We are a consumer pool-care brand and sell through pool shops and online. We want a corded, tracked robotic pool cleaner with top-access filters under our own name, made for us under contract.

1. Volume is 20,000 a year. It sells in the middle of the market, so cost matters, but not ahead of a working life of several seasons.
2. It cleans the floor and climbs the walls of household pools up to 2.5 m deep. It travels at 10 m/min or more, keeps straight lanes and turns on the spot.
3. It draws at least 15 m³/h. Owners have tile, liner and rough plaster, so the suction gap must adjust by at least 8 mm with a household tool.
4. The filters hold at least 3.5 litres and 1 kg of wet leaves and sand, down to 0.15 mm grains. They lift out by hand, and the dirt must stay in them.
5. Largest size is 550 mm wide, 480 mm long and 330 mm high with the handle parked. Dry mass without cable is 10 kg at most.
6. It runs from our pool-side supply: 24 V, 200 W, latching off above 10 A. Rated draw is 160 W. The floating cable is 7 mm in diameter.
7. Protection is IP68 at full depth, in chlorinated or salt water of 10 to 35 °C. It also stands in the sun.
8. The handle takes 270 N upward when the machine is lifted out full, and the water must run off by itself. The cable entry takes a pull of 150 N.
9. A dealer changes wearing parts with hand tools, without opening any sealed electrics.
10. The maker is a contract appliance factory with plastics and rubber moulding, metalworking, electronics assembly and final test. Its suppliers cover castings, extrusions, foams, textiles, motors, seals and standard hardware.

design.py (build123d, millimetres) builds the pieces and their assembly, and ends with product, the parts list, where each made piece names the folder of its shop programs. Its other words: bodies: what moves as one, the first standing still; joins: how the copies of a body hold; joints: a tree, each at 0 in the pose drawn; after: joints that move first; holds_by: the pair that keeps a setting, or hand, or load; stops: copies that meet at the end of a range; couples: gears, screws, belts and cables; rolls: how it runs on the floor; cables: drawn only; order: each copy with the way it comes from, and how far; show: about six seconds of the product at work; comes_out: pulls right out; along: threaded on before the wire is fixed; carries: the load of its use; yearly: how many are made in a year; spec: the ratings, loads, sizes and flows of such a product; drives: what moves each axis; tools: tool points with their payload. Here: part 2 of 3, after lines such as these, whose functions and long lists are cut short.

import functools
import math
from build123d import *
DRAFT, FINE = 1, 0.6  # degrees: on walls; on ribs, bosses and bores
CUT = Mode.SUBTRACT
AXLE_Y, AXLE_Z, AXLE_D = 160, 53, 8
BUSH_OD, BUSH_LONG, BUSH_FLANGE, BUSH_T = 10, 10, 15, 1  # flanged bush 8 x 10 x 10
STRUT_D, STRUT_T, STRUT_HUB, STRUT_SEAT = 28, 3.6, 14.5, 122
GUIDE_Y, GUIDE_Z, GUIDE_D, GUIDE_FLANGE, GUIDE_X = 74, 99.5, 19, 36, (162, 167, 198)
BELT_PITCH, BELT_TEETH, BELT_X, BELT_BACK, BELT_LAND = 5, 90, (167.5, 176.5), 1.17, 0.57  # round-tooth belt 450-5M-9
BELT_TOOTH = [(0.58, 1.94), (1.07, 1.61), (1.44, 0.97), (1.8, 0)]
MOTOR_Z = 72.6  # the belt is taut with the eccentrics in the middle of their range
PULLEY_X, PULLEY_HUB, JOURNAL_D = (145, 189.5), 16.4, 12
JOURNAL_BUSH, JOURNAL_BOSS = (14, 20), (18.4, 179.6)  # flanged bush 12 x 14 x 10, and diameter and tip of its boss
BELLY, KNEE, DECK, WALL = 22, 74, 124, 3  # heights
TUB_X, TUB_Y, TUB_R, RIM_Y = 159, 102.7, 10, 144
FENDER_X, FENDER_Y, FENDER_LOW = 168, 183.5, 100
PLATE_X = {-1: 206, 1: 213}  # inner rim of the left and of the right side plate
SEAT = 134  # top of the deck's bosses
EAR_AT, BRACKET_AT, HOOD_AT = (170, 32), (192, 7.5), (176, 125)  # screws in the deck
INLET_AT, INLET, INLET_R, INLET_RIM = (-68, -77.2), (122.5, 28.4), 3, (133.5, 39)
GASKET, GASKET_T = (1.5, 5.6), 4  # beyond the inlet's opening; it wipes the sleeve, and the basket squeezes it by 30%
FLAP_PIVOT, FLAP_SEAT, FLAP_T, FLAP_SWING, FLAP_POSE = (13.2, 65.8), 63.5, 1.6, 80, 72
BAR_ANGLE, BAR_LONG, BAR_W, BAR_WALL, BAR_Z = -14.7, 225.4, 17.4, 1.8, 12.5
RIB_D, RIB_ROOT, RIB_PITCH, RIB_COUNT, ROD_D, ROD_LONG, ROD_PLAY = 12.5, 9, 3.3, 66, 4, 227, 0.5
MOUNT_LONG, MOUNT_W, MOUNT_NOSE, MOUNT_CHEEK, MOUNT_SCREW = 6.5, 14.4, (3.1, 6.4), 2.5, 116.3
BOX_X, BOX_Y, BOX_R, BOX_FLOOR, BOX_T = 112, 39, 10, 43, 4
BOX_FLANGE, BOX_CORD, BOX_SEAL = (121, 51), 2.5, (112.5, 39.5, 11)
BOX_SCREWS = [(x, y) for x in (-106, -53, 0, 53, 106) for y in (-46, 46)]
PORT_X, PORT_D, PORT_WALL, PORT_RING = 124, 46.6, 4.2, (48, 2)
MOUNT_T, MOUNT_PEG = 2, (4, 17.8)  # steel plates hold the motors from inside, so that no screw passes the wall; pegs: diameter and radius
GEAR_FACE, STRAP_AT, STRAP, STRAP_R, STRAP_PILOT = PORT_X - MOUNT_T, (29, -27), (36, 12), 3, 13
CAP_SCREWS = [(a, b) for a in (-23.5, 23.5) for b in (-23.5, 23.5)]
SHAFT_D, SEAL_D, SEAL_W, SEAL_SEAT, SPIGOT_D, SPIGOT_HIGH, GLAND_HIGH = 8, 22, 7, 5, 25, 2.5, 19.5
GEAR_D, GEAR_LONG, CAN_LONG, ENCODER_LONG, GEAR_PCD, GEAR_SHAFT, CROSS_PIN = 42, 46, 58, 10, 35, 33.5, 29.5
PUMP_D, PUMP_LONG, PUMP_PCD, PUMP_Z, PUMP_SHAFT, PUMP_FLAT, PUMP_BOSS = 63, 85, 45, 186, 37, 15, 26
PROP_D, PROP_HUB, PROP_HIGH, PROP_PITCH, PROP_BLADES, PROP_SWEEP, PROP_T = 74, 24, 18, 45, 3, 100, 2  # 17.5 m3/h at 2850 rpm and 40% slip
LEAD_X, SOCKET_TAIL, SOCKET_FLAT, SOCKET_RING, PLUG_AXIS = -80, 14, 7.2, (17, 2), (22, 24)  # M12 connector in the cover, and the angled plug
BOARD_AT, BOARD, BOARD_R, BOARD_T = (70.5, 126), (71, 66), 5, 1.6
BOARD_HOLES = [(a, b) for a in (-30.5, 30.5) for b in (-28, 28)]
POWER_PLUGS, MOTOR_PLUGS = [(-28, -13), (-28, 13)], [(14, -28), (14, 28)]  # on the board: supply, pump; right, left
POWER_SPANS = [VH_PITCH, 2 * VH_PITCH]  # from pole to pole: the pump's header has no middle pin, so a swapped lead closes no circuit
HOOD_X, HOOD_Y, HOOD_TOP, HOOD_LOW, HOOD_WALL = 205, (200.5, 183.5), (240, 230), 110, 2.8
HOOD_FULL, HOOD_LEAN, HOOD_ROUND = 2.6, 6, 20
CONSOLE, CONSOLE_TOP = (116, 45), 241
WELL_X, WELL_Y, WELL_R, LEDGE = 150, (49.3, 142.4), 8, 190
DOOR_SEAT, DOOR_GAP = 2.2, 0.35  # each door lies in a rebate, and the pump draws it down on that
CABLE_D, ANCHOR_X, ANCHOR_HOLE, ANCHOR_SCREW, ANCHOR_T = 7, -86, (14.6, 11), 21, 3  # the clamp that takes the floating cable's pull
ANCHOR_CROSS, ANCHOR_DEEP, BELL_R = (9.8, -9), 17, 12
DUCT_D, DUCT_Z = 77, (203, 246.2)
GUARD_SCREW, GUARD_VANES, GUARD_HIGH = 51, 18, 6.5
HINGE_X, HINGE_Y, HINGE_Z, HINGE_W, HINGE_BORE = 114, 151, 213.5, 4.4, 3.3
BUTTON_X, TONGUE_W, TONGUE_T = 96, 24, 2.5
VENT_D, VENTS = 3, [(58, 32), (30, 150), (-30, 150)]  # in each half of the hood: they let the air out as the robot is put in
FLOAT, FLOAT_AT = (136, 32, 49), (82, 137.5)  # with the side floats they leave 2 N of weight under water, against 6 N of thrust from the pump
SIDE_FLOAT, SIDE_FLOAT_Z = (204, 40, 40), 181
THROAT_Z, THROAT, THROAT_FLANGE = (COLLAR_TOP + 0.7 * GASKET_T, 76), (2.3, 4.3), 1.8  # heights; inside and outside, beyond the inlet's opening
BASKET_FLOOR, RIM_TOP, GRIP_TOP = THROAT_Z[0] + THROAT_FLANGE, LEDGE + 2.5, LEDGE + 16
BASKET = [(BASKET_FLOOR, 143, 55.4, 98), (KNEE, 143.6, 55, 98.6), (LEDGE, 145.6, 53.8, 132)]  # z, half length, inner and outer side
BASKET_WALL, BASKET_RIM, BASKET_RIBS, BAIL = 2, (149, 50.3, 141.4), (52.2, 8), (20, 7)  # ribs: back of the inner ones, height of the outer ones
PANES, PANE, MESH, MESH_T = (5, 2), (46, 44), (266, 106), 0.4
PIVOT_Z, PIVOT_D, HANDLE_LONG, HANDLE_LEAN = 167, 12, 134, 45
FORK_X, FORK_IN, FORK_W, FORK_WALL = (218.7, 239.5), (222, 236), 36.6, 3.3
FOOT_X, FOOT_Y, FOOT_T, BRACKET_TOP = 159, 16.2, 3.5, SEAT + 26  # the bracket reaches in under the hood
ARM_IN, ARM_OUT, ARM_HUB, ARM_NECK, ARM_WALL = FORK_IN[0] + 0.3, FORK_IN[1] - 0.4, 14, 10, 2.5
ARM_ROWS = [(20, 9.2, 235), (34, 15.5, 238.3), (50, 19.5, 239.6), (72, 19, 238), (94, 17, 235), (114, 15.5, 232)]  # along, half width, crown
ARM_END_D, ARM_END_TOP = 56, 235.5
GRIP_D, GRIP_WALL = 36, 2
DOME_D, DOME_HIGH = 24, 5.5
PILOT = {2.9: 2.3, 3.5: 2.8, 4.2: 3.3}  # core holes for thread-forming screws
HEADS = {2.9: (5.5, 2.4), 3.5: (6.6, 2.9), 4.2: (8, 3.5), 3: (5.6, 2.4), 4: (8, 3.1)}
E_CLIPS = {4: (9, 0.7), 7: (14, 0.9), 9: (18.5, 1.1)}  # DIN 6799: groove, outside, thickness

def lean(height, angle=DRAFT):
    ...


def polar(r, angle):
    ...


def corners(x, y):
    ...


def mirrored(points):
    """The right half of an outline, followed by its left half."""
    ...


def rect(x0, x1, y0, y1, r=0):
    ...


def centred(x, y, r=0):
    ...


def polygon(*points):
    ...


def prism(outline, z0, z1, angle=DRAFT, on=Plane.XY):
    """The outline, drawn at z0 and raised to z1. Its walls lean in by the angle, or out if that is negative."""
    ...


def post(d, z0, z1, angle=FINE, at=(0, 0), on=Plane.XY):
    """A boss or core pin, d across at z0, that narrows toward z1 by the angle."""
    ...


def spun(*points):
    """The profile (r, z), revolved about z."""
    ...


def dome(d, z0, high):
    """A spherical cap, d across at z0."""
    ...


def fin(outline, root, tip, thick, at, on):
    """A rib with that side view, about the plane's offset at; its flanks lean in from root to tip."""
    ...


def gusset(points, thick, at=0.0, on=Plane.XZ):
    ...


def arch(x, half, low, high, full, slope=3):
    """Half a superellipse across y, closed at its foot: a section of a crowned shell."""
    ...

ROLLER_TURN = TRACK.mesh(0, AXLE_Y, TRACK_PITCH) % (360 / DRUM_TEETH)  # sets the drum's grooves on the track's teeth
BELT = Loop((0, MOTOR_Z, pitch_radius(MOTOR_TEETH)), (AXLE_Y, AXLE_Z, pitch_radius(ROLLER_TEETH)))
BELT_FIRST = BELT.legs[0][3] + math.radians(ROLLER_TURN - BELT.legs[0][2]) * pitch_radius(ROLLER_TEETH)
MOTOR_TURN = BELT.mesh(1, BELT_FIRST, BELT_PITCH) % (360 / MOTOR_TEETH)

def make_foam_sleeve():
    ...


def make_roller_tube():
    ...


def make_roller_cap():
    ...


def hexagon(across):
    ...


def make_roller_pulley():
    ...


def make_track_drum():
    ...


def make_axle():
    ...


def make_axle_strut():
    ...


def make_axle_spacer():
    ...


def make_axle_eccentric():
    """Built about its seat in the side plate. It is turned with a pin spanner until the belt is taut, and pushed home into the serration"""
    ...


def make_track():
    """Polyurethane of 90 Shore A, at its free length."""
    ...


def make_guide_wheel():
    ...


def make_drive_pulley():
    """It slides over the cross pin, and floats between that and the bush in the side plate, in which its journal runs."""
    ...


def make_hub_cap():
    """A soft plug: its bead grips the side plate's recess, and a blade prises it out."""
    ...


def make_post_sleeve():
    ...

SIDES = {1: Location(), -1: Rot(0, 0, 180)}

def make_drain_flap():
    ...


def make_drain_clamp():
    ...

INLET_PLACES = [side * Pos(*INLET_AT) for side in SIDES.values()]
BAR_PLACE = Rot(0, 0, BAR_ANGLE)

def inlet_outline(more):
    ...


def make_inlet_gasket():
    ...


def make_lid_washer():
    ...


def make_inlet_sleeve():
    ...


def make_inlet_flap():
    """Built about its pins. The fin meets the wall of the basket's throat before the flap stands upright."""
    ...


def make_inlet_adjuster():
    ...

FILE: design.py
def make_bar_mount():
    end, low = BAR_LONG / 2, BAR_Z - 4
    with BuildPart() as mount:
        add(prism(rect(end, end + MOUNT_LONG, -MOUNT_W / 2, MOUNT_W / 2), BELLY, low, FINE))
        add(prism(rect(end + 5, end + MOUNT_LONG + MOUNT_NOSE[0], -MOUNT_NOSE[1] / 2, MOUNT_NOSE[1] / 2), BELLY, BELLY - 3.5))
        add(prism(rect(end - MOUNT_CHEEK, end + 1, -BAR_W / 2 + BAR_WALL + 0.1, BAR_W / 2 - BAR_WALL - 0.1), BELLY - BAR_WALL, low, FINE))
        add(prism(rect(MOUNT_SCREW - 1.1, MOUNT_SCREW + 1.1, -3, 3, 0.6), low, low + 4), mode=CUT)
        add(post(PILOT[2.9], BELLY, low + 4, 0, (MOUNT_SCREW, 0)), mode=CUT)
        add([post(2.2, BELLY, low + 2.5, FINE, (end + 2.7, y)) for y in (-4.9, 4.9)], mode=CUT)  # cored out
        add(post(ROD_D + 0.3, end - MOUNT_CHEEK - 1, ROD_LONG / 2 + ROD_PLAY, 0, (0, BAR_Z), Plane.YZ), mode=CUT)
    return mount.part


def make_bar_roller():
    start, r0, r1 = -RIB_COUNT * RIB_PITCH / 2, RIB_ROOT / 2, RIB_D / 2
    ribs = [(r, start + (k + f) * RIB_PITCH) for k in range(RIB_COUNT) for r, f in ((r0, 0.15), (r1, 0.3), (r1, 0.7), (r0, 0.85))]
    with BuildPart() as roller:
        with BuildSketch(Plane.XZ):
            add(polygon((ROD_D / 2, start), (r0, start), *ribs, (r0, -start), (ROD_D / 2, -start)))
        revolve(axis=Axis.Z)
    return roller.part


def make_bar_rod():
    with BuildPart() as rod:
        Cylinder(ROD_D / 2, ROD_LONG)
    return rod.part


# ---------------------------------------------------------------- sealed motor box

COVER_TOP, PROP_Z = SEAT + BOX_T, PUMP_Z + GLAND_HIGH + 1.5
GEAR_HOLES = [polar(GEAR_PCD / 2, 90 * k) for k in range(4)]
MOUNT_PEGS = [polar(MOUNT_PEG[1], 45 + 90 * k) for k in range(4)]
STRAP_SCREWS = [STRAP_AT, (-STRAP_AT[0], -STRAP_AT[1])]
PUMP_HOLES = [polar(PUMP_PCD / 2, 45 + 90 * k) for k in range(4)]
BLADE_TURNS = [Rot(0, 0, 360 * (k + 0.5) / PROP_BLADES) for k in range(PROP_BLADES)]
PORT = Plane.YZ.shift_origin((0, 0, MOTOR_Z))
BOARD_PLACE = Pos(BOARD_AT[0], 0, BOARD_AT[1]) * Rot(180, 0, 0)


def box_room(wall):
    return prism(centred(BOX_X - wall, BOX_Y - wall, BOX_R - wall), SEAT, BOX_FLOOR + wall)


def port_bore():
    """The motor's plate lies in its mouth, on six ribs."""
    with BuildPart() as bore:
        add(post(PORT_D, PORT_X, BOX_X - 8))
        with PolarLocations(0, 6):
            add(prism(rect(GEAR_D / 2 + 0.6, PORT_D / 2 + 1, -1.3, 1.3), GEAR_FACE, BOX_X - 8, -FINE), mode=CUT)
    return PORT.location * bore.part


def seal_groove():
    """In the box's flange, open upward. The O-ring is stretched 2% round its inner wall."""
    x, y, r = BOX_SEAL
    with BuildPart() as groove:
        with BuildSketch(Plane.XY.offset(SEAT)):
            add(centred(x + 0.68 * BOX_CORD, y + 0.68 * BOX_CORD, r + 0.68 * BOX_CORD))
            add(centred(x - 0.68 * BOX_CORD, y - 0.68 * BOX_CORD, r - 0.68 * BOX_CORD), mode=CUT)
        extrude(amount=-0.76 * BOX_CORD)
    return groove.part


def make_motor_box():
    under = SEAT - BOX_T
    with BuildPart() as box:
        add(prism(centred(*BOX_FLANGE, BOX_R), SEAT, under))
        for side in SIDES.values():
            add(side * prism(polygon((BOX_X - 1, under), (BOX_FLANGE[0], under), (BOX_FLANGE[0], under + 0.2)), -BOX_Y, BOX_Y, 0, Plane.XZ), mode=CUT)
        add(box_room(0))
        fillet(box.faces().sort_by(Axis.Z)[0].edges(), 2)
        for x, y in BOX_SCREWS:
            add(post(7.6, under, under - 9, DRAFT, (x, y)))
            if abs(x) < BOX_X - BOX_R:
                add(gusset([(y * 0.8, under), (y, under), (y, under - 9), (y * 0.82, under - 40), (y * 0.8, under - 40)], 2, x, Plane.YZ))
        for side in SIDES.values():
            add(side * post(PORT_D + 2 * PORT_WALL, PORT_X, BOX_X - 2.5, -DRAFT, on=PORT))
            add([side * post(7.4, PORT_X, BOX_X - 2.5, -DRAFT, at, PORT) for at in CAP_SCREWS])
            add([side * prism(Rot(0, 0, 45 + 90 * k) * rect(PORT_D / 2 + 2, 31, -1, 1), PORT_X - 1, BOX_X - 2.5, -FINE, PORT) for k in range(4)])
            add(side * port_bore(), mode=CUT)
            add(side * post(PORT_D + 0.6, PORT_X, PORT_X - 0.4, 45, on=PORT), mode=CUT)
            add([side * post(PILOT[3.5], PORT_X, BOX_X - 0.8, 0, at, PORT) for at in CAP_SCREWS], mode=CUT)
        add([box_room(WALL), seal_groove()], mode=CUT)
        add([post(PILOT[3.5], SEAT, under - 6.6, 0, at) for at in BOX_SCREWS], mode=CUT)
    return box.part


def seal_housing(z):
    """The boss on a motor's mounting face at z, and the bore in it for the motor's spigot and, from outside, two lip seals."""
    top, step, seat = z + GLAND_HIGH, z + SPIGOT_HIGH + 0.1, z + SEAL_SEAT
    bore = [(0, z), (SPIGOT_D / 2 + 0.6, z), (SPIGOT_D / 2 + 0.1, z + 0.5), (SPIGOT_D / 2 + 0.1, step), (4.6, step), (4.6, seat), (SEAL_D / 2, seat), (SEAL_D / 2, top - 0.4), (SEAL_D / 2 + 0.3, top), (0, top)]
    return post(SEAL_D + 5, z + 1, top), spun(*bore)


def make_motor_cap():
    """It centres on the gearbox's spigot, holds the motor's plate in the port, and covers that plate's screws. Its pegs take the torque."""
    boss, bore = seal_housing(PORT_X)
    ring, cord = PORT_RING
    with BuildPart() as cap:
        add(prism(centred(29, 29, 5.5), PORT_X, PORT_X + BOX_T))
        add(boss)
        add([post(11, PORT_X + BOX_T, PORT_X + BOX_T + 1.6, 10, at) for at in GEAR_HOLES])
        add([post(MOUNT_PEG[0], PORT_X, GEAR_FACE + 0.2, 2, at) for at in MOUNT_PEGS])
        add(bore, mode=CUT)
        inner, outer, floor = ring / 2 - 0.15, ring / 2 + 1.4 * cord, PORT_X + 0.75 * cord
        add(spun((inner, PORT_X), (outer, PORT_X), (outer - 0.1, floor), (inner + 0.1, floor)), mode=CUT)  # O-ring groove
        add([post(3.9, PORT_X, PORT_X + BOX_T, FINE, at) for at in CAP_SCREWS], mode=CUT)
        add([post(HEADS[3][0] + 0.8, PORT_X, PORT_X + HEADS[3][1] + 0.4, 2, at) for at in GEAR_HOLES], mode=CUT)
    return cap.part


MOTOR_PLATE_D = PORT_D - 0.2
MOTOR_PLATE_HOLES = [(SPIGOT_D + 0.1, (0, 0)), *[(3.4, at) for at in GEAR_HOLES], *[(MOUNT_PEG[0] + 0.1, at) for at in MOUNT_PEGS]]


def make_motor_plate():
    with BuildPart() as plate:
        with BuildSketch():
            Circle(MOTOR_PLATE_D / 2)
            for d, at in MOTOR_PLATE_HOLES:
                with Locations(at):
                    Circle(d / 2, mode=CUT)
        extrude(amount=MOUNT_T)
    return plate.part


STRAP_HALF = math.hypot(*STRAP_AT)
STRAP_HOLES = [(PUMP_BOSS + 0.4, (0, 0)), (4.5, (-STRAP_HALF, 0)), (4.5, (STRAP_HALF, 0))]
STRAP_OUTLINE = mirrored([(9, -STRAP[0] / 2), (22, -STRAP[1] / 2), (STRAP_HALF + 5.5, -STRAP[1] / 2), (STRAP_HALF + 5.5, STRAP[1] / 2), (22, STRAP[1] / 2), (9, STRAP[0] / 2)])


def make_pump_strap():
    """It lies round the pump motor's rear bearing, and holds the motor up in its tower."""
    with BuildPart() as strap:
        with BuildSketch() as outline:
            add(polygon(*STRAP_OUTLINE))
            fillet(outline.vertices(), STRAP_R)
            for d, at in STRAP_HOLES:
                with Locations(at):
                    Circle(d / 2, mode=CUT)
        extrude(amount=MOUNT_T)
    return strap.part


def tower_room():
    return post(PUMP_D + 1.4, PUMP_Z, SEAT, -DRAFT)


def make_box_cover():
    boss, bore = seal_housing(PUMP_Z)
    x, (ear_x, ear_y), tail = BOX_SEAL[0], EAR_AT, PUMP_Z - PUMP_LONG
    with BuildPart() as cover:
        with BuildSketch() as plan:
            add(centred(*BOX_FLANGE, BOX_R))
            with Locations((0, -ear_y), (0, ear_y)):  # ears that carry the box on the deck
                RectangleRounded(2 * ear_x + 13, 16, 3)
        add(prism(plan.sketch, SEAT, COVER_TOP))
        for b in (-ear_y - 6.6, -ear_y + 6.6, ear_y - 6.6, ear_y + 6.6):
            for s in (-1, 1):
                add(gusset([(s * 92, COVER_TOP), (s * (ear_x + 3), COVER_TOP), (s * 135, COVER_TOP + 10), (s * 115, COVER_TOP + 10)], 2.2, b))
        for s in (-1, 1):  # ribs over the O-ring, where no screw holds the cover down
            add(gusset([(-ear_y - 6.6, COVER_TOP), (ear_y + 6.6, COVER_TOP), (ear_y - 14, COVER_TOP + 12), (14 - ear_y, COVER_TOP + 12)], 2.4, s * x, Plane.YZ))
        add(post(PUMP_D + 7.4, PUMP_Z + BOX_T, COVER_TOP, -DRAFT))
        for angle in (-25, 0, 25, 155, 180, 205):  # ribs that brace the pump's tower
            r0, r1 = PUMP_D / 2, PUMP_D / 2 + 32
            add(Rot(0, 0, angle) * gusset([(r0, COVER_TOP), (r1, COVER_TOP), (r1 - 0.5, COVER_TOP + 2), (r0, COVER_TOP + 34)], 2.4))
        add(boss)
        add(tower_room(), mode=CUT)
        add(bore, mode=CUT)
        add([post(3.1, PUMP_Z, PUMP_Z - 3, 3, at) for at in PUMP_HOLES])  # pegs in the motor's tapped holes take its torque
        pilot = WALL + 0.2  # the lip that leads the cover into the box
        add(prism(centred(BOX_X - pilot, BOX_Y - pilot, BOX_R - pilot), SEAT, SEAT - 2.5, 8))
        add(prism(centred(BOX_X - pilot - 1.8, BOX_Y - pilot - 1.8, BOX_R - pilot - 1.8), SEAT, SEAT - 2.5, -3), mode=CUT)
        with Locations(*STRAP_SCREWS):
            add(post(8.6, SEAT, tail))
            add(post(PILOT[4.2] + 0.1, tail, tail + STRAP_PILOT), mode=CUT)
            add(post(4.6, COVER_TOP, tail + STRAP_PILOT + WALL), mode=CUT)  # cored from above, and blind
        with Locations(*[(BOARD_AT[0] + a, b) for a, b in BOARD_HOLES]):
            add(post(6.6, SEAT, BOARD_AT[1], DRAFT))
            add(post(PILOT[2.9], BOARD_AT[1], SEAT + 1, 0), mode=CUT)
        add([post(3.9, SEAT, COVER_TOP, FINE, at) for at in BOX_SCREWS], mode=CUT)
        add([post(4.6, SEAT, COVER_TOP, FINE, at) for at in corners(*EAR_AT)], mode=CUT)
        with BuildSketch(Plane.XY.offset(SEAT)):  # for the M16 thread, with its flat, of an M12 panel connector
            with Locations((LEAD_X, 0)):
                Circle(8.1)
                add(rect(SOCKET_FLAT + 0.1, 9, -9, 9), mode=CUT)
        extrude(amount=BOX_T, mode=CUT)
    return cover.part


def helicoid(low, high):
    """One blade's stretch of the propeller's screw surface, from low to high above it."""
    sections = []
    for k in range(7):
        angle = PROP_SWEEP * (k / 6 - 0.5)
        z = PROP_Z + PROP_HIGH / 2 - PROP_T / 2 - PROP_PITCH * angle / 360
        inner, outer = polar(PROP_HUB / 2 - 1, angle), polar(PROP_D / 2 + 2, angle)
        sections.append(Wire.make_polygon([(*inner, z + low), (*outer, z + low), (*outer, z + high), (*inner, z + high)]))
    return Solid.make_loft(sections)


def blade_plan():
    with BuildSketch() as plan:
        with BuildLine():
            edge = PROP_SWEEP / 2 - 2
            Polyline(polar(PROP_D / 2, -edge), (0, 0), polar(PROP_D / 2, edge))
            ThreePointArc(polar(PROP_D / 2, edge), (PROP_D / 2, 0), polar(PROP_D / 2, -edge))
        make_face()
        fillet(plan.vertices().sort_by(Axis.Y)[0], 5)
        fillet(plan.vertices().sort_by(Axis.Y)[-1], 12)
    return prism(plan.sketch, PROP_Z - 40, PROP_Z + 2 * PROP_HIGH, 0)


def make_propeller():
    top, seat = PROP_Z + PROP_HIGH, PUMP_Z + PUMP_SHAFT
    with BuildPart() as propeller:
        add(post(PROP_HUB, PROP_Z, top, 1.5))
        fillet(propeller.edges().sort_by(Axis.Z)[-1], 2)
        for turn in BLADE_TURNS:
            add(turn * (helicoid(0, PROP_T) & blade_plan()))
            add(turn * (post(PROP_HUB + 0.1, PROP_Z, top, -1.5) & helicoid(-PROP_HIGH, PROP_T / 2)))  # draft under the blade's root
        add(post(PROP_HUB - 4.4, PROP_Z, seat - 0.5, 1.5), mode=CUT)
        add(post(SHAFT_D + 5.4, seat, PROP_Z, 1.5))
        with BuildSketch() as bore:
            Circle(SHAFT_D / 2 + 0.08)
            add(rect(SHAFT_D / 2 - 0.92, SHAFT_D, -SHAFT_D, SHAFT_D), mode=CUT)
        add(prism(bore.sketch, seat, PUMP_Z + PUMP_SHAFT - PUMP_FLAT, -FINE), mode=CUT)
        add(post(SHAFT_D + 0.5, PUMP_Z + PUMP_SHAFT - PUMP_FLAT + 0.3, PROP_Z, -20), mode=CUT)
        add(post(4.4, seat, top, 0), mode=CUT)
    return propeller.part


def make_control_board():
    with BuildPart() as board:
        with BuildSketch():
            RectangleRounded(*BOARD, BOARD_R)
            with Locations(*BOARD_HOLES):
                Circle(1.6, mode=CUT)
            for at, span in zip(POWER_PLUGS, POWER_SPANS):  # for the pins of the JST VH headers
                with Locations(at):
                    with GridLocations(1, span, 1, 2):
                        Circle(0.85, mode=CUT)
        extrude(amount=BOARD_T)
    return board.part


# ---------------------------------------------------------------- hood, doors and baskets

@functools.cache
def hood_crown(inset):
    """The hood's skin, crowned both ways, or a skin that lies inset within it."""
    sections = []
    for f in (-1.05, -0.5, 0, 0.5, 1.05):
        half, top = [middle + (end - middle) * f * f - inset for middle, end in (HOOD_Y, HOOD_TOP)]
        sections.append(arch(f * HOOD_X, half, HOOD_LOW - 2, top, HOOD_FULL))
    return Solid.make_loft(sections)


@functools.cache
def hood_body(inset):
    foot, head = [HOOD_X - inset - (z - DECK) * lean(1, HOOD_LEAN) for z in (HOOD_LOW - 10, HOOD_TOP[0] + 10)]
    with BuildPart() as body:
        add(hood_crown(inset))
        add(prism(polygon(*mirrored([(foot, HOOD_LOW - 10), (head, HOOD_TOP[0] + 10)])), -2 * HOOD_X, 2 * HOOD_X, 0, Plane.XZ), mode=Mode.INTERSECT)
        fillet([e for e in body.edges() if abs(e.center().X) > WELL_X and e.center().Z > LEDGE], HOOD_ROUND - inset)
        add(prism(centred(CONSOLE[0] - inset, CONSOLE[1] - inset, 14 - inset), CONSOLE_TOP - inset, HOOD_TOP[1] - 5, -12))
    return body.part


def below_hood(rise=0):
    """All that lies under the hood's rim: it sits on the fenders, and its aprons hang between them."""
    rim = [(FENDER_X - 16, HOOD_LOW + rise), (FENDER_X - 1, DECK + rise), (2 * HOOD_X, DECK + rise), (2 * HOOD_X, 0)]
    return prism(polygon(*mirrored(rim)), -2 * HOOD_X, 2 * HOOD_X, 0, Plane.XZ)


def well_outline(more):
    return rect(-WELL_X - more, WELL_X + more, WELL_Y[0] - more, WELL_Y[1] + more, WELL_R + more)


def well(more, z0=LEDGE):
    return prism(well_outline(more), z0, CONSOLE_TOP + 20, -FINE)


def door_rebate():
    """It stops short of the two pads under the door's tongues."""
    with BuildSketch() as plan:
        add(well_outline(DOOR_SEAT))
        add([tongue_pad(x) for x in (-BUTTON_X, BUTTON_X)], mode=CUT)
    return prism(plan.sketch, LEDGE, CONSOLE_TOP + 10, 0) - hood_crown(HOOD_WALL + 0.1)


def tongue_pad(x):
    return rect(x - TONGUE_W / 2 - 0.2, x + TONGUE_W / 2 + 0.2, CONSOLE[1] - 1.5, WELL_Y[0] + 1)


def ledge_opening():
    _, x, _, outer = BASKET[-1]
    return rect(-x - 0.6, x + 0.6, BASKET_RIBS[0] - 0.4, outer + 0.6, 6.6)


ANCHOR_SCREWS = [ANCHOR_X - ANCHOR_SCREW, ANCHOR_X + ANCHOR_SCREW]
BELL = [(CABLE_D / 2 + BELL_R - a, ANCHOR_T + b) for a, b in (polar(BELL_R, 28 * k) for k in range(3))]
SCREW_WELL, SCREW_FLOOR, CROSS_WALL = 9, 3.5, RIM_Y - 1.8


def bracket_notch():
    """Its top bears on the handle's bracket, so that the hood's side wall shares the lifting load."""
    return prism(polygon(*mirrored([(FOOT_Y + 0.5, DECK - 1), (FOOT_Y, BRACKET_TOP)])), HOOD_X - 12, HOOD_X + 5, 0, Plane.YZ)


def make_hood():
    inside, wall_y, wall_low = hood_body(HOOD_WALL / 2), CROSS_WALL, DECK
    with BuildPart() as ribs:
        for side in SIDES.values():
            add(side * well(DOOR_SEAT + 1.4, LEDGE - 2.6))
            add(side * prism(rect(-HOOD_X - 5, HOOD_X + 5, wall_y, wall_y + 2), wall_low, HOOD_TOP[0], -FINE))  # stands on the deck, and shuts the suction chamber
            add(side * prism(rect(-10, 10, AXLE_Y - 1.1, AXLE_Y + 1.1), STRUT_SEAT - 6, HOOD_TOP[0], -0.55))  # takes the axle strut
            add(side * prism(rect(-0.8, 0.8, wall_y + 1, AXLE_Y), STRUT_SEAT + 10, HOOD_TOP[0], -0.55))
            add(side * prism(rect(-STRUT_T / 2 - 0.3, STRUT_T / 2 + 0.3, AXLE_Y - 3, AXLE_Y + 3), STRUT_SEAT - 6, STRUT_SEAT), mode=CUT)
        for x in ANCHOR_SCREWS:  # they lead the cable's pull into the wells' walls
            add(prism(rect(x - 0.9, x + 0.9, -WELL_Y[0], WELL_Y[0]), CONSOLE_TOP - 20, CONSOLE_TOP, -FINE))
            add(post(9, CONSOLE_TOP, CONSOLE_TOP - 14, DRAFT, (x, 0)))
        add([post(SCREW_WELL + 4.6, SEAT - 3, HOOD_TOP[0], -FINE, at) for at in corners(*HOOD_AT)])
        add(inside, mode=Mode.INTERSECT)
    with BuildSketch() as lug:
        Circle(4)
        add(polygon(*mirrored([polar(4, 8), (6.3, -16)])))
    with BuildPart() as hood:
        add(hood_body(0))
        for side in SIDES.values():
            for s in (-1, 1):
                add(side * fin(Pos(HINGE_Y, HINGE_Z) * lug.sketch, HINGE_Z - 16, HINGE_Z + 4, HINGE_W, s * (HINGE_X + HINGE_W / 2), Plane.YZ))
                add(side * post(3, s * (HINGE_X - 1), s * (HINGE_X + HINGE_W + 1), 0, (HINGE_Y, HINGE_Z), Plane.YZ), mode=CUT)
        add(hood_body(HOOD_WALL), mode=CUT)
        add(ribs.part)
        add(below_hood(), mode=CUT)
        for side in SIDES.values():
            add([side * prism(tongue_pad(x), CONSOLE_TOP - 5.7, CONSOLE_TOP) for x in (-BUTTON_X, BUTTON_X)])
            add(side * well(0), mode=CUT)
            add(side * door_rebate(), mode=CUT)
            add(side * prism(ledge_opening(), LEDGE - 2.6, LEDGE, 0), mode=CUT)
            add(side * bracket_notch(), mode=CUT)
            add([side * post(VENT_D, LEDGE + 5, CONSOLE_TOP, 0, at) for at in VENTS], mode=CUT)
            add(side * post(7.6, CONSOLE_TOP - 1, CONSOLE_TOP - 13, DRAFT, (GUARD_SCREW, 0)))
            add(side * post(PILOT[3.5], CONSOLE_TOP, CONSOLE_TOP - 11.2, 0, (GUARD_SCREW, 0)), mode=CUT)
        with Locations(*corners(*HOOD_AT)):
            add(post(SCREW_WELL, SEAT + SCREW_FLOOR, HOOD_TOP[0], -FINE), mode=CUT)
            add(post(9.15, SEAT, SEAT - 3, -3), mode=CUT)
            add(post(4.6, SEAT, SEAT + SCREW_FLOOR, FINE), mode=CUT)
        r, (low, high) = DUCT_D / 2, DUCT_Z
        add(spun((0, low), (r + 2.4, low), (r + 2.9, CONSOLE_TOP - 1), (r + 2.8, high), (0, high)))
        add(spun((0, low), (r + 1.2, low), (r, low + 2), (r + lean(high - low, FINE), high), (0, high)), mode=CUT)
        with Locations((BUTTON_X, 0)):
            add(post(7.7, CONSOLE_TOP - 1, CONSOLE_TOP - 9, DRAFT))
            add(post(7.7, CONSOLE_TOP, high))
            add(post(PILOT[3.5], high, high - 12.8, 0), mode=CUT)
        add(Pos(ANCHOR_X, 0) * prism(centred(*ANCHOR_HOLE, 1), CONSOLE_TOP - HOOD_WALL, CONSOLE_TOP, 0), mode=CUT)  # the cable's plug passes here
        add([post(PILOT[4.2], CONSOLE_TOP, CONSOLE_TOP - 12, 0, (x, 0)) for x in ANCHOR_SCREWS], mode=CUT)
    return hood.part


def anchor_mouth():
    """The cable's bed, with three ribs, and a bell mouth over it."""
    r = CABLE_D / 2
    bites = [(r - bite, z + dz) for z in (-14, -9, -4) for bite, dz in ((0, -1), (0.55, -0.4), (0.55, 0.4), (0, 1))]
    with BuildPart() as mouth:
        with BuildSketch(Plane.XZ):
            with BuildLine():
                Polyline(BELL[-1], (0, BELL[-1][1]), (0, -ANCHOR_DEEP), (r + 0.5, -ANCHOR_DEEP), (r, 0.5 - ANCHOR_DEEP), *bites, BELL[0])
                ThreePointArc(*BELL)
            make_face()
        revolve(axis=Axis.Z)
    return mouth.part


def make_cable_anchor():
    """One of two like halves. Screwed together, they bite the cable."""
    r, (cross, level), (half, wide), (lip, top), across = CABLE_D / 2, ANCHOR_CROSS, ANCHOR_HOLE, BELL[-1], Plane.XZ
    with BuildPart() as anchor:
        add(spun((0, -ANCHOR_DEEP), (r + 2.6, -ANCHOR_DEEP), (r + 2.6, ANCHOR_T), (lip + 2, top - 1), (lip + 2, top), (0, top)))
        split(bisect_by=Plane.XZ, keep=Keep.BOTTOM)
        add(prism(rect(-ANCHOR_SCREW - 6, ANCHOR_SCREW + 6, 0, ANCHOR_T), 0, -wide - 3, FINE, across))
        add(prism(rect(0.3 - half, half - 0.3, 2 - ANCHOR_DEEP, 1), 0, -ANCHOR_T, DRAFT, across))
        add(post(7, 0, 0.4 - wide, DRAFT, (-cross, level), across))
        add(prism(rect(-2 * ANCHOR_SCREW, 2 * ANCHOR_SCREW, -ANCHOR_DEEP, top), 0, -2 * wide, DRAFT, across), mode=Mode.INTERSECT)
        add(anchor_mouth(), mode=CUT)
        add([post(d, 0, -wide, FINE, (x, level), across) for d, x in ((PILOT[3.5] + 0.1, -cross), (3.9, cross))], mode=CUT)
        add([post(4.6, 0, ANCHOR_T, 0, (s * ANCHOR_SCREW, 0)) for s in (-1, 1)], mode=CUT)
    return anchor.part


def door_outline():
    return well_outline(DOOR_SEAT - DOOR_GAP)


def tongue_room(x):
    return prism(rect(x - TONGUE_W / 2 + 2.2, x + TONGUE_W / 2 - 2.2, WELL_Y[0] - 5, WELL_Y[0] + 13), CONSOLE_TOP, HOOD_TOP[1] - 6, -DRAFT)


def tongue_notch(x):
    return prism(rect(x - TONGUE_W / 2 - 0.6, x + TONGUE_W / 2 + 0.6, WELL_Y[0] - 5, WELL_Y[0] + 1), CONSOLE_TOP, HOOD_TOP[1] - 6, -DRAFT)


def make_door():
    with BuildSketch() as arm:
        Circle(4)
        add(polygon((-19, -1.5), (-6.72, -6.2), (-6.55, -2), (0, -2), polar(4, 83), (-16, 6)))
    with BuildPart() as door:
        add(prism(door_outline(), LEDGE, CONSOLE_TOP + 10, 0))
        add(hood_crown(0), mode=Mode.INTERSECT)
        for x in (-BUTTON_X, BUTTON_X):  # tongues that rest on the console, under the turn button
            add(prism(rect(x - TONGUE_W / 2, x + TONGUE_W / 2, WELL_Y[0] + 0.8, WELL_Y[0] + 15.3), CONSOLE_TOP + TONGUE_T, HOOD_TOP[1] - 4, -DRAFT))
        add(prism(rect(-24, 24, 65, 67.2, 1), HOOD_TOP[0] + 4, HOOD_TOP[1], -DRAFT))  # finger grip
        for s in (-1, 1):
            x = s * (HINGE_X - 0.2 - HINGE_W / 2)
            add(fin(Pos(HINGE_Y, HINGE_Z) * arm.sketch, HINGE_Z - 7, HINGE_Z + 7, HINGE_W, x, Plane.YZ))
            add(post(HINGE_BORE, x - HINGE_W, x + HINGE_W, 0, (HINGE_Y, HINGE_Z), Plane.YZ), mode=CUT)
        add(hood_crown(HOOD_WALL), mode=CUT)
        for x in (-BUTTON_X, BUTTON_X):
            add(prism(rect(x - TONGUE_W / 2 + 0.3, x + TONGUE_W / 2 - 0.3, 24, WELL_Y[0] + 4, 3), CONSOLE_TOP, CONSOLE_TOP + TONGUE_T, 0))
            add([tongue_room(x), tongue_notch(x)], mode=CUT)
        for x, y, low in ((WELL_X - 2, 82, GRIP_TOP + 0.1), (WELL_X - 14, 114, GRIP_TOP - 4)):  # ribs; the long one keeps the basket on its ledge and its gasket
            add(prism(rect(-x, x, y - 1.1, y + 1.1), HOOD_TOP[0], low, FINE) & hood_crown(HOOD_WALL / 2))
            add(post(VENT_D, LEDGE, CONSOLE_TOP, 0, (0, y + 4)), mode=CUT)
    return door.part


BUTTON_RING, BUTTON_HUB = (8, 1.5), CONSOLE_TOP + 1.2


def make_turn_button():
    low, top = CONSOLE_TOP + TONGUE_T + 0.4, DUCT_Z[1]
    with BuildPart() as button:
        with BuildSketch(Plane.XY.offset(low)):
            Ellipse(10, 36)
        extrude(amount=top - low)
        chamfer(button.edges().group_by(Axis.Z)[0], 0.7)  # leads over the doors' tongues
        add(post(14, low, BUTTON_HUB, 0))
        for s in (-1, 1):
            add(gusset([(s * 8, top), (s * 33, top), (s * 29, top + 6), (s * 12, top + 6)], 2.4, on=Plane.YZ))
        add(post(8, BUTTON_HUB, top), mode=CUT)
    return button.part

def make_outlet_guard():
    r, low = DUCT_D / 2, DUCT_Z[1]
    top = low + GUARD_HIGH
    with BuildPart() as guard:
        with BuildSketch(Plane.XY.offset(CONSOLE_TOP)):
            Circle(r + 7.5)
            SlotOverall(2 * GUARD_SCREW + 11, 14)
        extrude(amount=2.5)
        add(spun((0, CONSOLE_TOP), (r + 5.5, CONSOLE_TOP), (r + 5.3, low + 1.5), (r + 2.6, top), (0, top)))
        add(spun((0, CONSOLE_TOP), (r + 3.2, CONSOLE_TOP), (r + 3, low), (r + 0.4, low), (r + 0.6, top), (0, top)), mode=CUT)
        with BuildSketch() as vane:
            with BuildLine():
                ThreePointArc((11, 0), polar(26, 14), polar(r + 1.8, 34))
                offset(amount=1, side=Side.BOTH)
            make_face()
        with PolarLocations(0, GUARD_VANES):
            add(prism(vane.sketch, low, top - 0.5, DRAFT))
        add(post(26, low, top))
        add(post(21, low, top - 2.5), mode=CUT)
        add([post(3.9, CONSOLE_TOP, CONSOLE_TOP + 2.5, 0, (s * GUARD_SCREW, 0)) for s in (-1, 1)], mode=CUT)
    return guard.part


def make_float():
    with BuildPart() as block:
        Box(*FLOAT, align=(Align.CENTER, Align.MIN, Align.CENTER))
    return block.part


def make_side_float():
    with BuildPart() as block:
        Box(*SIDE_FLOAT, align=(Align.CENTER, Align.MIN, Align.CENTER))
    return block.part


def basket_body(wall):
    rows = [(z + wall * (k == 0), x - wall, inner + wall, outer - wall) for k, (z, x, inner, outer) in enumerate(BASKET)]
    return Solid.make_loft([Pos(0, 0, z) * rect(-x, x, inner, outer, 6 - wall).wire() for z, x, inner, outer in rows], ruled=True)


def mesh_planes():
    """The inner faces of the basket's two long sides, looking into the basket."""
    (z0, _, *low), (z1, _, *high) = BASKET[1:]
    return [Plane((0, (a + b) / 2 + s * BASKET_WALL, (z0 + z1) / 2), (1, 0, 0), (0, s * (z1 - z0), s * (a - b))) for a, b, s in zip(low, high, (1, -1))]


def throat_outline(more):
    return centred(INLET[0] / 2 + more, INLET[1] / 2 + more, more - 0.8)


def basket_ribs():
    """They back the bars between the panes against the pump's pressure."""
    (z0, _, inner, low), (z1, _, _, high) = BASKET[1:]
    back, proud = BASKET_RIBS
    wall = lambda z, out: (low + (high - low) * (z - z0) / (z1 - z0) + out, z)
    outer = polygon(wall(z0 + 5, -0.5), wall(z0 + 22, proud), wall(z1 - 29, proud), wall(z1 - 5, -0.5))
    inside = polygon((inner + 0.3, z0 + 5), (back, z0 + 16), (back, z1 - 12), (inner, z1 - 5))
    return [prism(outline, x - thick, x + thick, 0, Plane.YZ) & prism(rect(x - thick / 2, x + thick / 2, z0, z1), -root, -tip, FINE, Plane.XZ)
            for x in ((k + 1 - PANES[0] / 2) * (PANE[0] + 6) for k in range(PANES[0] - 1)) for outline, thick, root, tip in ((outer, 2.4, low, high), (inside, 2.6, inner + 1, back))]


def make_filter_basket():
    x, inner, outer = BASKET_RIM
    with BuildPart() as basket:
        add(basket_body(0))
        add(prism(rect(-x, x, inner, outer, 7), LEDGE, RIM_TOP))
        add(basket_ribs())
        add(basket_body(BASKET_WALL), mode=CUT)
        _, *top = BASKET[-1]
        add(prism(rect(BASKET_WALL - top[0], top[0] - BASKET_WALL, top[1] + BASKET_WALL, top[2] - BASKET_WALL, 6 - BASKET_WALL), LEDGE, RIM_TOP, -DRAFT), mode=CUT)
        for s in (-1, 1):  # the door holds the basket down by these
            add(gusset([(70, RIM_TOP), (114, RIM_TOP), (108, GRIP_TOP), (76, GRIP_TOP)], 2.2, s * (x - 3), Plane.YZ))
        for y in (inner + BASKET_WALL + 1.1, outer - BASKET_WALL - 1.1):  # the handle sits over these, and so ties the long walls together
            add(prism(rect(BASKET_WALL + 0.1 - BAIL[0] / 2, BAIL[0] / 2 - BASKET_WALL - 0.1, y - 1, y + 1), RIM_TOP, RIM_TOP + 3, 3))
        with Locations((-INLET_AT[0], -INLET_AT[1])):
            add(prism(throat_outline(THROAT[1] + 0.1), BASKET_FLOOR, BASKET_FLOOR + BASKET_WALL, 0), mode=CUT)
        for plane in mesh_planes():
            with BuildSketch(plane):
                with GridLocations(PANE[0] + 6, PANE[1] + 6, *PANES):
                    RectangleRounded(*PANE, 5)
            extrude(amount=BASKET_WALL + 1, dir=(0, -math.copysign(1, plane.z_dir.Y), 0), mode=CUT)
    return basket.part


def make_basket_handle():
    """A bar across the basket's open mouth, which four fingers go round."""
    (_, inner, outer), (wide, high) = BASKET_RIM, BAIL
    with BuildPart() as handle:
        add(prism(rect(-wide / 2, wide / 2, inner, outer, 2), RIM_TOP, RIM_TOP + high))
        fillet(handle.faces().sort_by(Axis.Z)[-1].edges(), 1.5)
        add(prism(rect(BASKET_WALL - wide / 2, wide / 2 - BASKET_WALL, inner + BASKET_WALL, outer - BASKET_WALL), RIM_TOP, RIM_TOP + high - BASKET_WALL), mode=CUT)
    return handle.part


def make_basket_throat():
    """It stands in the basket's floor, slips over the inlet's sleeve, and carries the flap, which shuts on a ledge all round. So the dirt comes out with the basket."""
    (low, top), (inside, outside), under = THROAT_Z, THROAT, FLAP_SEAT - 2
    with BuildPart() as throat:
        add(prism(throat_outline(GASKET[1]), low, BASKET_FLOOR))
        add(prism(throat_outline(outside), BASKET_FLOOR, top, FINE))
        add(prism(inlet_outline(inside + 0.3), low, under, FINE), mode=CUT)
        add(prism(inlet_outline(inside + 1.1), low, low + 1, 45), mode=CUT)
        add(prism(rect(-INLET[0] / 2, INLET[0] / 2, -INLET[1] / 2, FLAP_PIVOT[0] - 1.7, INLET_R), under, FLAP_SEAT, 0), mode=CUT)
        add(prism(throat_outline(inside), FLAP_SEAT, top, -FINE), mode=CUT)
        add(post(2.3, -INLET_RIM[0] / 2, INLET_RIM[0] / 2, 0, FLAP_PIVOT, Plane.YZ), mode=CUT)
    return throat.part


def make_filter_mesh():
    with BuildPart() as mesh:
        with BuildSketch():
            RectangleRounded(*MESH, 3)
        extrude(amount=MESH_T)
    return mesh.part


# ---------------------------------------------------------------- handle

FRICTION_RING, FRICTION_GROOVE = (17, 2), 1.05
BRACKET_DRAINS = [(HOOD_X + 2.5, 0), (FORK_IN[0] + 2.2, 0)]


def make_handle_bracket():
    (x0, x1), half, floor = FORK_X, FORK_W / 2, SEAT + FOOT_T
    inner, top, rib, rise_per_mm = half - FORK_WALL, PIVOT_Z + half, FOOT_Y - 1.6, lean(1, 90 - HANDLE_LEAN)
    corner = inner + lean(PIVOT_Z - floor, FINE)
    stop = PIVOT_Z + corner * rise_per_mm - ARM_NECK / math.sin(math.radians(HANDLE_LEAN))
    with BuildPart() as bracket:
        add(prism(rect(x0, x1, -half, half), SEAT, top, FINE))
        with BuildSketch(Plane.YZ.offset(x0 - 1)):  # round tops of the cheeks
            add(rect(-half, half, PIVOT_Z + 1.5, top))
            with Locations((0, PIVOT_Z)):
                Circle(half - 0.4, mode=CUT)
        extrude(amount=x1 - x0 + 2, mode=CUT)
        add(prism(rect(FORK_IN[0] + 0.3, FORK_IN[1] - 0.3, -inner, inner), floor, top, -0.55), mode=CUT)
        seats = polygon(*mirrored([(corner - 1, stop - rise_per_mm), (corner + 2.2, stop + 2.2 * rise_per_mm), (half + 1, stop + 2.2 * rise_per_mm), (half + 1, top)]))
        add(prism(seats, x0, x1, 0, Plane.YZ) & prism(rect(FORK_IN[0] - 0.02, FORK_IN[1] + 0.02, -half, half), stop - 1, top, -0.55), mode=CUT)  # the arm's two stops
        lead_in = polygon((FORK_IN[1] - 1, top - 6), (FORK_IN[1], top - 6), (FORK_IN[1] + 1.3, top), (FORK_IN[1] - 1, top))  # for the friction ring
        add(prism(lead_in, -half, half, 0, Plane.XZ), mode=CUT)
        add(prism(rect(FOOT_X, x0 + 1, -FOOT_Y, FOOT_Y), SEAT, floor))  # foot
        for y in (-rib, rib):
            add(gusset([(FOOT_X + 2, floor), (x0 + 1.5, floor), (x0 + 1.5, BRACKET_TOP), (HOOD_X - 8, BRACKET_TOP)], 2.6, y))
        add(gusset([(-rib, floor), (rib, floor), (rib, BRACKET_TOP), (-rib, BRACKET_TOP)], 3, HOOD_X - 4.8, Plane.YZ))  # shuts the hood's notch
        add([post(4.6, SEAT, floor, FINE, (BRACKET_AT[0], s * BRACKET_AT[1])) for s in (-1, 1)], mode=CUT)
        add([post(3, SEAT, floor, FINE, at) for at in BRACKET_DRAINS], mode=CUT)  # drains
        add(post(PIVOT_D + 0.2, x0 - 1, x1 + 1, 0, (0, PIVOT_Z), Plane.YZ), mode=CUT)
    return bracket.part


def arm_body(inset):
    """Hub, neck, swelling blade and round head of a handle arm; with an inset, the room in it."""
    face, r = ARM_OUT - inset, ARM_END_D / 2 - inset
    with BuildPart() as head:
        add(post(2 * r, ARM_IN, ARM_END_TOP - 3.6 - inset, 2))
        add(dome(2 * r - 2 * lean(ARM_END_TOP - 3.6 - inset - ARM_IN, 2), ARM_END_TOP - 3.6 - inset, 3.6))
        fillet(head.edges().filter_by(GeomType.CIRCLE).sort_by(SortBy.LENGTH)[-2], 3.5 - inset)
    with BuildPart() as body:
        add(post(2 * (ARM_HUB - inset), ARM_IN, face, 1.5))
        add(prism(rect(0, 27, inset - ARM_NECK, ARM_NECK - inset), ARM_IN, face, FINE))
        add(Solid.make_loft([arch(s, half - inset, ARM_IN, top - inset, 3.2) for s, half, top in ARM_ROWS]))
        add(Pos(HANDLE_LONG, 0) * head.part)
    return body.part


def make_handle_arm():
    face, (ring, cord), plug = ARM_OUT, FRICTION_RING, GRIP_D - 2 * GRIP_WALL - 0.06
    with BuildPart() as arm:
        add(arm_body(0))
        add(arm_body(ARM_WALL), mode=CUT)
        add(post(PIVOT_D + 5.2, face - 1, ARM_IN, 1.5))
        add(post(PIVOT_D + 0.5, ARM_IN, face), mode=CUT)
        add(post(PIVOT_D + 1.5, face, face - 0.7, 45), mode=CUT)
        add(spun((ring / 2, face), (ring / 2 + 1.3 * cord, face), (ring / 2 + 1.3 * cord, face - FRICTION_GROOVE), (ring / 2, face - FRICTION_GROOVE)), mode=CUT)
        with BuildPart() as ribs:
            with Locations((HANDLE_LONG, 0)):
                with PolarLocations(0, 4, 45):
                    add(prism(rect(plug / 2 - 1, ARM_END_D / 2, -0.8, 0.8), ARM_END_TOP + 2, ARM_IN, FINE))
            add(prism(rect(PIVOT_D / 2 + 1, HANDLE_LONG - plug / 2 + 1, -0.9, 0.9), FORK_X[1] + 2, ARM_IN + 1, FINE))
            add(prism(rect(ARM_HUB - 1.6, ARM_HUB + 0.4, -ARM_HUB, ARM_HUB), FORK_X[1] + 2, ARM_IN, FINE))  # behind the stops
            add([prism(rect(ARM_HUB - 1, ARM_ROWS[0][0] + 2.5, s * (ARM_NECK - 3.7), s * (ARM_NECK - 1)), FORK_X[1] + 2, ARM_IN, FINE) for s in (-1, 1)])  # the neck's walls are thicker
            with PolarLocations(0, 2, -35, 140):  # from the stops to the pin
                add(prism(rect(PIVOT_D / 2 + 1, ARM_HUB + 4, -1.3, 1.3), FORK_X[1] + 2, ARM_IN, FINE))
            add(arm_body(ARM_WALL / 2), mode=Mode.INTERSECT)
        add(ribs.part)
        with Locations((HANDLE_LONG, 0)):  # plug that seals the tube
            add(post(plug - 2 * lean(16, FINE), ARM_IN - 16, ARM_END_TOP - 2.2, -FINE))
            add(post(plug - 4.2, ARM_IN - 16, ARM_END_TOP - ARM_WALL - 1), mode=CUT)
        chamfer(arm.faces().sort_by(Axis.Z)[0].outer_wire().edges(), 0.6)
    return arm.part


def make_handle_tube():
    with BuildPart() as tube:
        with BuildSketch(Plane.XY.offset(-ARM_IN)):
            Circle(GRIP_D / 2)
            Circle(GRIP_D / 2 - GRIP_WALL, mode=CUT)
        extrude(amount=2 * ARM_IN)
    return tube.part


PIVOT_CLIP = FORK_X[0] - 0.9


def make_pivot_pin():
    seat, tip = FORK_X[1] - 0.2, PIVOT_CLIP - 3
    with BuildPart() as pin:
        add(dome(DOME_D, seat + 0.8, DOME_HIGH - 0.6))
        add(spun((0, seat), (PIVOT_D / 2 + 1.2, seat), (DOME_D / 2, seat + 0.45), (DOME_D / 2, seat + 0.8), (0, seat + 0.8)))
        add(post(PIVOT_D, seat, tip, 0))
        chamfer(pin.edges().sort_by(Axis.Z)[0], 0.6)
        add(spun((4.5, PIVOT_CLIP - 0.4), (7, PIVOT_CLIP - 0.4), (7, PIVOT_CLIP + 0.9), (4.5, PIVOT_CLIP + 0.9)), mode=CUT)
        add(post(6, tip, seat + 3), mode=CUT)
    return pin.part


# ---------------------------------------------------------------- bought parts

def cross_recess(z0, deep, wide):
    """A cross-head recess that opens at z0 and narrows into the head."""
    with BuildPart() as recess:
        for turn in (0, 90):
            add(Rot(0, 0, turn) * prism(centred(wide / 2, wide / 11), z0, z0 + deep))
        add(post(1.04 * wide, z0, z0 + deep, 32), mode=Mode.INTERSECT)
        add(post(0.62 * wide, z0, z0 + deep, 18))
    return recess.part


def pan_screw(d, long):
    """A cross-recessed pan head screw; sizes 2.9, 3.5 and 4.2 form their own thread."""
    head, high = HEADS[d]
    tip = [(0.1 * d, -long), (d / 2, 0.8 * d - long)] if d in PILOT else [(0.39 * d, -long), (d / 2, 0.12 * d - long)]
    with BuildPart() as screw:
        add(spun((0, -long), *tip, (d / 2, 0), (head / 2, 0), (head / 2, high), (0, high)))
        fillet(screw.edges().filter_by(GeomType.CIRCLE).sort_by(Axis.Z)[-1], 0.42 * high)
        add(Rot(180, 0, 0) * cross_recess(-high, 0.65 * high, 0.58 * head), mode=CUT)
    return screw.part


def ring(bore, outside, thick):
    with BuildPart() as washer:
        with BuildSketch():
            Circle(outside / 2)
            Circle(bore / 2, mode=CUT)
        extrude(amount=thick)
    return washer.part


def e_clip(groove):
    outside, thick = E_CLIPS[groove]
    with BuildPart() as clip:
        with BuildSketch():
            Circle(outside / 2)
            Circle(groove / 2, mode=CUT)
            add(polygon((0, -0.42 * groove), (outside, -0.6 * groove), (outside, 0.6 * groove), (0, 0.42 * groove)), mode=CUT)
        extrude(amount=thick)
    return clip.part


def dowel(d, long):
    with BuildPart() as pin:
        add(post(d, 0, long, 0))
        chamfer(pin.edges().filter_by(GeomType.CIRCLE), d / 10)
    return pin.part


def grooved_pin(d, long):
    """The ridges beside its three grooves bite into the hole, over the first half of its length."""
    with BuildPart() as pin:
        add(dowel(d, long))
        with PolarLocations(d / 2, 3):
            add(prism(polygon((-0.1 * d, 0), (0.1 * d, -0.1 * d), (0.1 * d, 0.1 * d)), 0, long / 2, 0), mode=CUT)
    return pin.part


def spring_pin(d, long):
    with BuildPart() as pin:
        add(dowel(d, long))
        add(post(0.6 * d, 0, long, 0), mode=CUT)
        add(prism(rect(-0.06 * d, 0.06 * d, -d, 0), 0, long, 0), mode=CUT)
    return pin.part


def make_gap_filler():
    """It leads the pump motor's heat into the tower's wall, which the water cools."""
    with BuildPart() as filler:
        add(tower_room())
        add(post(PUMP_D, SEAT, PUMP_Z, 0), mode=CUT)
    return filler.part


def o_ring(bore, cord):
    with BuildPart() as seal:
        Torus((bore + cord) / 2, cord / 2)
    return seal.part


def make_cover_o_ring():
    x, y, r = BOX_SEAL
    with BuildPart() as seal:
        with BuildSketch(Plane.XZ):
            with Locations((x, 0)):
                Circle(BOX_CORD / 2)
        sweep(path=centred(x, y, r).wire())
    return seal.part


def flanged_bush(bore, outside, collar):
    with BuildPart() as bush:
        r, low = bore / 2 + 0.03, BUSH_T - BUSH_LONG
        add(spun((r, low), (outside / 2 - 0.3, low), (outside / 2, low + 0.8), (outside / 2, 0), (collar / 2, 0), (collar / 2, BUSH_T), (r, BUSH_T)))
    return bush.part


def make_lip_seal():
    r, h = SHAFT_D / 2, (SEAL_D - SHAFT_D) / 2
    case = [(0.93, 0), (1, 0.1), (1, 0.9), (0.93, 1), (0.76, 1), (0.72, 0.95), (0.72, 0.28)]
    lip = [(0.3, 0.28), (0.25, 0.42), (0.3, 0.56), (0.3, 0.76), (0.36, 0.8), (0.36, 0.88), (0.3, 0.95), (0.23, 0.95), (0, 0.72), (0.205, 0.28), (0.22, 0)]
    with BuildPart() as seal:
        add(spun(*[(r + a * h, b * SEAL_W) for a, b in case + lip]))
    return seal.part


def make_drive_belt():
    half = [(u, -BELT_LAND - depth) for u, depth in BELT_TOOTH]
    tooth = [(-u, h) for u, h in half[::-1]] + half
    with BuildPart() as belt:
        with BuildSketch(Plane.XY.offset(BELT_X[0])):
            add(BELT.face(BELT_BACK))
            add(polygon(*[BELT.point(BELT_FIRST + k * BELT.length / BELT_TEETH + u, h) for k in range(BELT_TEETH) for u, h in tooth]), mode=CUT)
        extrude(amount=BELT_X[1] - BELT_X[0], dir=(0, 0, 1))
    return belt.part


def make_gearbox():
    with BuildPart() as box:
        add(post(GEAR_D, 0, -GEAR_LONG, 0))
        chamfer(box.edges().filter_by(GeomType.CIRCLE), 0.4)
        add([Pos(0, 0, z) * ring(GEAR_D - 0.8, GEAR_D, 0.5) for z in (-9, 2 - GEAR_LONG)], mode=CUT)
        add(post(SPIGOT_D, 0, MOUNT_T + SPIGOT_HIGH, 0))
        add([post(3, 0, -8, 0, at) for at in GEAR_HOLES], mode=CUT)
        add(post(SHAFT_D + 0.06, MOUNT_T + SPIGOT_HIGH, -16, 0), mode=CUT)
    return box.part


LEAD_OUTLET = 19.6


def make_drive_motor():
    end = -GEAR_LONG - CAN_LONG
    with BuildPart() as motor:
        add(post(GEAR_D - 0.2, -GEAR_LONG, end, 0))
        fillet(motor.edges().sort_by(Axis.Z)[0], 1.2)
        add(post(0.9 * GEAR_D, end, end - ENCODER_LONG, 0))  # Hall encoder under its cap
        with Locations((LEAD_OUTLET - 2, 0, end - ENCODER_LONG / 2)):
            Box(4, 16, 6)  # the leads leave here, sideways
    return motor.part


def make_drive_shaft():
    with BuildPart() as shaft:
        add(post(SHAFT_D, -16, GEAR_SHAFT, 0))
        chamfer(shaft.edges().sort_by(Axis.Z)[-1], 0.7)
        add(post(3, -SHAFT_D, SHAFT_D, 0, (0, CROSS_PIN), Plane.YZ), mode=CUT)
    return shaft.part


def make_pump_motor():
    with BuildPart() as motor:
        add(post(PUMP_D, 0, -PUMP_LONG, 0))
        chamfer(motor.edges().filter_by(GeomType.CIRCLE), 1)
        add([Pos(0, 0, z) * ring(PUMP_D - 0.8, PUMP_D, 0.5) for z in (-8, 16 - PUMP_LONG)], mode=CUT)
        add(post(SPIGOT_D, 0, SPIGOT_HIGH, 0))
        add(post(PUMP_BOSS, -PUMP_LONG, -PUMP_LONG - 3, 0))  # rear bearing
        with Locations((0, -24, -PUMP_LONG - 2), (0, 24, -PUMP_LONG - 2)):
            Box(0.8, 4.8, 6)  # terminals
        add([post(4, 0, -8, 0, at) for at in PUMP_HOLES], mode=CUT)
        add(post(SHAFT_D + 0.06, SPIGOT_HIGH, -40, 0), mode=CUT)
    return motor.part


def make_pump_shaft():
    with BuildPart() as shaft:
        add(post(SHAFT_D, -40, PUMP_SHAFT, 0))
        chamfer(shaft.edges().sort_by(Axis.Z)[-1], 0.5)
        add(prism(rect(SHAFT_D / 2 - 1, SHAFT_D, -SHAFT_D, SHAFT_D), PUMP_SHAFT - PUMP_FLAT, PUMP_SHAFT, 0), mode=CUT)
        add(post(4, PUMP_SHAFT, PUMP_SHAFT - 10, 0), mode=CUT)
    return shaft.part


def hex_nut(across, bore, thick):
    with BuildPart() as nut:
        with BuildSketch():
            add(hexagon(across))
            Circle(bore / 2, mode=CUT)
        extrude(amount=thick)
    return nut.part


CONTACTS = corners(1.95, 1.95)


def make_socket():
    """Its flange lies on the cover at z = 0, over its O-ring; its four pins stand in an M12 shell."""
    bore, cord = SOCKET_RING
    with BuildPart() as socket:
        groove = [(bore / 2, 0), (bore / 2, 0.75 * cord), (bore / 2 + 1.3 * cord, 0.75 * cord), (bore / 2 + 1.3 * cord, 0)]
        tail = [(0, -SOCKET_TAIL), (6.5, -SOCKET_TAIL), (6.5, -10), (7.6, -10), (8, -9.6), (8, 0)]
        add(spun(*tail, *groove, (12, 0), (12, 4), (6, 4), (6, 13.6), (5.6, 14), (4.2, 14), (4.2, 5.5), (0, 5.5)))
        add(prism(rect(SOCKET_FLAT, 9, -9, 9), 0, -SOCKET_TAIL, 0), mode=CUT)
        with Locations((0, 4.2, 9.5)):
            Box(0.8, 0.6, 8)  # key
        add([post(1, 5.5, 12, 0, at) for at in CONTACTS])
    return socket.part


def make_cable_plug():
    """Angled, and moulded on the floating cable. Its coupling nut draws it down on the connector's shell."""
    reach, high = PLUG_AXIS
    with BuildPart() as plug:
        add(spun((0, 6), (4.1, 6), (4.1, 14), (6, 14), (6, 6), (7.5, 6), (7.5, 17), (6.5, 18), (6.5, high + 5), (5, high + 6.5), (0, high + 6.5)))
        add(post(12, 0, -reach, 4, (0, high), Plane.YZ))
        with Locations((0, 4.1, 9.5)):
            Box(1, 0.7, 8.4, mode=CUT)  # keyway
        add([post(1.1, 6, 13, 0, at) for at in CONTACTS], mode=CUT)
    return plug.part


def board_plug(long, wide, high, ways, pitch):
    """A keyed header with its plug in it."""
    with BuildPart() as plug:
        add(prism(centred(long / 2, wide / 2), 0, 0.65 * high, 0))
        add(prism(centred(long / 2 - 0.9, wide / 2 - 0.9), 0, high, 0))
        add(prism(rect(-1.5, 1.5, 0, wide / 2), 0, high - 1, 0))  # key
        with Locations((0, 0, high)):
            with GridLocations(pitch, 1, ways, 1):
                Box(0.6 * pitch, 0.6 * pitch, 4, mode=CUT)
    return plug.part


# ---------------------------------------------------------------- places

ALONG_X, FLIP = Plane.YZ.location, Rot(180, 0, 0)
BOTH = list(SIDES.values())  # right, then left
AXLES = [(y, AXLE_Z) for y in (AXLE_Y, -AXLE_Y)]
ROLLERS = [side * ALONG_X * Pos(y, z) * Rot(0, 0, math.copysign(ROLLER_TURN, y)) for side in BOTH for y, z in AXLES]  # driven, then idle
GUIDES = [side * ALONG_X * Pos(y, GUIDE_Z) for side in BOTH for y in (GUIDE_Y, -GUIDE_Y)]
PLATES = [side * ALONG_X * Pos(0, 0, PLATE_X[s]) for s, side in SIDES.items()]
PORTS = [side * ALONG_X * Pos(0, MOTOR_Z) for side in BOTH]
SHAFTS = [port * Pos(0, 0, GEAR_FACE) * Rot(0, 0, MOTOR_TURN) for port in PORTS]
SEAL_PLACES = [Pos(0, 0, SEAL_SEAT + k * SEAL_W) for k in (0, 1)]  # lips toward the water
FLAPS = [place * Pos(0, *FLAP_PIVOT) * Rot(-angle, 0, 0) for place, angle in zip(INLET_PLACES, (0, FLAP_POSE))]
BAR_AXIS = BAR_PLACE * Pos(0, 0, BAR_Z) * ALONG_X
ARMS = [side * ALONG_X * Pos(0, PIVOT_Z) * Rot(0, 0, 90 + s * HANDLE_LEAN) for s, side in SIDES.items()]
PIVOTS = [side * ALONG_X * Pos(0, PIVOT_Z) for side in BOTH]
AXLE_MIDDLE = (PLATE_X[1] - PLATE_X[-1]) / 2
FLOAT_PLACE = Pos(0, CROSS_WALL + 2.05 + lean(FLOAT_AT[1] - DECK, FINE), FLOAT_AT[1]) * Rot(-FINE, 0, 0)
SIDE_FLOAT_PLACE = Pos(HOOD_X - HOOD_WALL - 0.05 - lean(SIDE_FLOAT_Z - DECK, HOOD_LEAN), 0, SIDE_FLOAT_Z) * Rot(0, -HOOD_LEAN, 0) * Rot(0, 0, 90)
SOCKET, ANCHOR = Pos(LEAD_X, 0, COVER_TOP), Pos(ANCHOR_X, 0, CONSOLE_TOP)

if __name__ == "__main__":
    foam, tube, cap, pulley, drum, bush = make_foam_sleeve(), make_roller_tube(), make_roller_cap(), make_roller_pulley(), make_track_drum(), flanged_bush(AXLE_D, BUSH_OD, BUSH_FLANGE)
    axle, strut, spacer, track, belt = make_axle(), make_axle_strut(), make_axle_spacer(), make_track(), make_drive_belt()
    guide, drive_pulley, hub_cap, post_sleeve = make_guide_wheel(), make_drive_pulley(), make_hub_cap(), make_post_sleeve()
    eccentric, journal_bush, motor_plate = make_axle_eccentric(), flanged_bush(JOURNAL_D, *JOURNAL_BUSH), make_motor_plate()
    gasket, throat, bail, anchor = make_inlet_gasket(), make_basket_throat(), make_basket_handle(), make_cable_anchor()
    drain_flap, drain_clamp, lid_washer, mount = make_drain_flap(), make_drain_clamp(), make_lid_washer(), make_bar_mount()
    sleeve, flap, adjuster = make_inlet_sleeve(), make_inlet_flap(), make_inlet_adjuster()
    motor_cap, gearbox, motor, shaft, lip_seal = make_motor_cap(), make_gearbox(), make_drive_motor(), make_drive_shaft(), make_lip_seal()
    door, basket, mesh, foam_block, side_block = make_door(), make_filter_basket(), make_filter_mesh(), make_float(), make_side_float()
